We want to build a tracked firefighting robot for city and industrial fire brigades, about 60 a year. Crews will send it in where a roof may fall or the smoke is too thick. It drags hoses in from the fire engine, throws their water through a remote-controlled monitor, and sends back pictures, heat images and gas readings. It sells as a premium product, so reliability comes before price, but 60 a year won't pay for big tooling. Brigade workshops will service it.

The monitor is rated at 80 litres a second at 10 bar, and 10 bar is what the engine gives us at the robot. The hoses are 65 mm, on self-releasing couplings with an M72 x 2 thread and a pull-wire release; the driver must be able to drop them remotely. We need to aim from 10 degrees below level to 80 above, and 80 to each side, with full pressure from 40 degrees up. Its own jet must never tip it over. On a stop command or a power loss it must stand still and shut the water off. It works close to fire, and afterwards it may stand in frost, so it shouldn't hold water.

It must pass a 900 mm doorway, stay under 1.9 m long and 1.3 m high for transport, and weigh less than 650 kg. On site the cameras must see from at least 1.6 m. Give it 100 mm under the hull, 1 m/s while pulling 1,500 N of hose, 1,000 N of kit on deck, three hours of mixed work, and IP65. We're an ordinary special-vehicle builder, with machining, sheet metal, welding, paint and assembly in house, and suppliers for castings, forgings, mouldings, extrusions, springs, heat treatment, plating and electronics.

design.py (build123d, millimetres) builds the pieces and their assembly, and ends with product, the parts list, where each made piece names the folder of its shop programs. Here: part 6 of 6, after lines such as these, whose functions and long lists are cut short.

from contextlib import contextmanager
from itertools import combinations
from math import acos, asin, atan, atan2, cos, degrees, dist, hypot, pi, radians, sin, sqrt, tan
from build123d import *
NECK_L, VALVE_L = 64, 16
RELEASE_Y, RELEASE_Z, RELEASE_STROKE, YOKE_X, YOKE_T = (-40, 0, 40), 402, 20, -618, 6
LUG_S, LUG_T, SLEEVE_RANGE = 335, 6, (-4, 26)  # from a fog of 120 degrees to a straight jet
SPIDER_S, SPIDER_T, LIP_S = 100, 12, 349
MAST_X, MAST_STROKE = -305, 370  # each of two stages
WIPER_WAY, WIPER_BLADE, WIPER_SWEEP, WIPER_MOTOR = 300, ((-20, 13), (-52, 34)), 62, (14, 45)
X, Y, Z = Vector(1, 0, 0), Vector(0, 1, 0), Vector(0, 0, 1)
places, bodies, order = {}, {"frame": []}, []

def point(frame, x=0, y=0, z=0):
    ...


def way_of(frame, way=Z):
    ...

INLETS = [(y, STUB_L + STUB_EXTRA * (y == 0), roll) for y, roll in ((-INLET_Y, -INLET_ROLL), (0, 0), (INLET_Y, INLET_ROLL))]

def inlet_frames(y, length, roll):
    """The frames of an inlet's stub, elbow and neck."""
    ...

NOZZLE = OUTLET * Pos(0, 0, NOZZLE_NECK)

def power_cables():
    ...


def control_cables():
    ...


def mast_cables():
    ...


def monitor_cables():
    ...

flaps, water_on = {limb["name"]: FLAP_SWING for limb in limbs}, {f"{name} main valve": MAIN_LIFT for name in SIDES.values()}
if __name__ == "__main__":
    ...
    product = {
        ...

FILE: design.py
        # Two battery modules in parallel, 48 V 100 Ah > 150 A fuse > isolator with its 120 A breaker > contactor > two servo drives (50 A, 100 A peak; 16 mm2 leads); each feeds its track motor (4 x 10 mm2) and reads its encoder and lifts its brake (second cable).
        # The breaker block hangs between isolator and contactor: 10 A to each converter, and the charging socket behind 25 A and a diode, so that its pins are never live.
        # The contactor's coil and the board's relay run through both channels of the stop button, so the button cuts tracks, monitor, mast, head and hose release, and shuts the main valves.
        # 24 V 15 A converter > board > relay > slew and elevation servos 3.4 A each (monitor cable, 10 A fuse), pan 0.6 A and tilt 0.5 A (head cable, over its reel and the pan's slip ring), and two bridges:
        # spray sleeve 0.5 A (monitor cable) and lift 1.7 A with its end switches (lift cable). Switched outputs, their gates driven at 5 V: spray valve 0.4 A (monitor cable) and beacon 0.2 A,
        # and behind the relay the main valves' pilots 0.7 A (water cable) and the hose release 0.8 A, which has a switch in each of its leads.
        # 12 V 10 A converter > board > radios 1.8 A, head cameras and wiper 1 A (head cable), nozzle camera 0.3 A (monitor cable), gas sensor 0.3 A, and the hub: nose camera, radar, rangers, probes, pressure transmitter and lamps 2.3 A.
        # The bridges limit their own current, and every other outlet has a self-resetting fuse on the board. CAN joins the board to drives, battery, gas sensor, hub and the four servos, which report their absolute angles.
        "cables": power_cables() + control_cables() + mast_cables() + monitor_cables(),
        "order": order,
        "tools": [{"on": "Spray sleeve-1", "at": point(NOZZLE, z=378), "payload_kg": 2}],  # the water that stands in the nozzle
        "carries": [{"on": ["Right deck-1", "Left deck-1", "Hump-1"], "newtons": 1000}],
        "show": [{"move": {"right track": 180, "left track": 180}, "seconds": 1.2},
                 {"move": {"mast middle": MAST_STROKE, "elevation": -60, "head tilt": -25}, "seconds": 1.6},
                 {"move": {"slew": 50, "head pan": 55, "spray sleeve": SLEEVE_RANGE[1], "wiper": -WIPER_SWEEP, **water_on}, "seconds": 1.2},
                 {"move": {"slew": -50, "head pan": -45, "elevation": -80, "spray sleeve": SLEEVE_RANGE[0], "wiper": 0, "hose release": RELEASE_STROKE}, "seconds": 1.6}, {"light": True, "seconds": 0.4}],
        "spec": {"grams": 550000, "size": [1630, 810, 1160], "volts": 48, "watts": 3600, "ip": 65, "run_hours": 3,
                 "flows": [{"of": "water", "bar": 10, "in": point(inlet_frames(*INLETS[1])[2], z=NECK_L + 80), "out": point(NOZZLE, 28, 0, 375), "bore": 8, "open": flaps | water_on, "shut": flaps | dict.fromkeys(water_on, 0)}],
                 "loads": [{"on": "Nozzle body-1", "newtons": 3600, "way": way_of(NOZZLE, -Z), "at": point(NOZZLE, z=LIP_S)}, {"joint": "right track", "newton_metres": 270},
                           *[{"in": copy, "bar": 10} for copy in ("Rear header-1", "Front header-1", "Monitor loop-1")]]},
    }
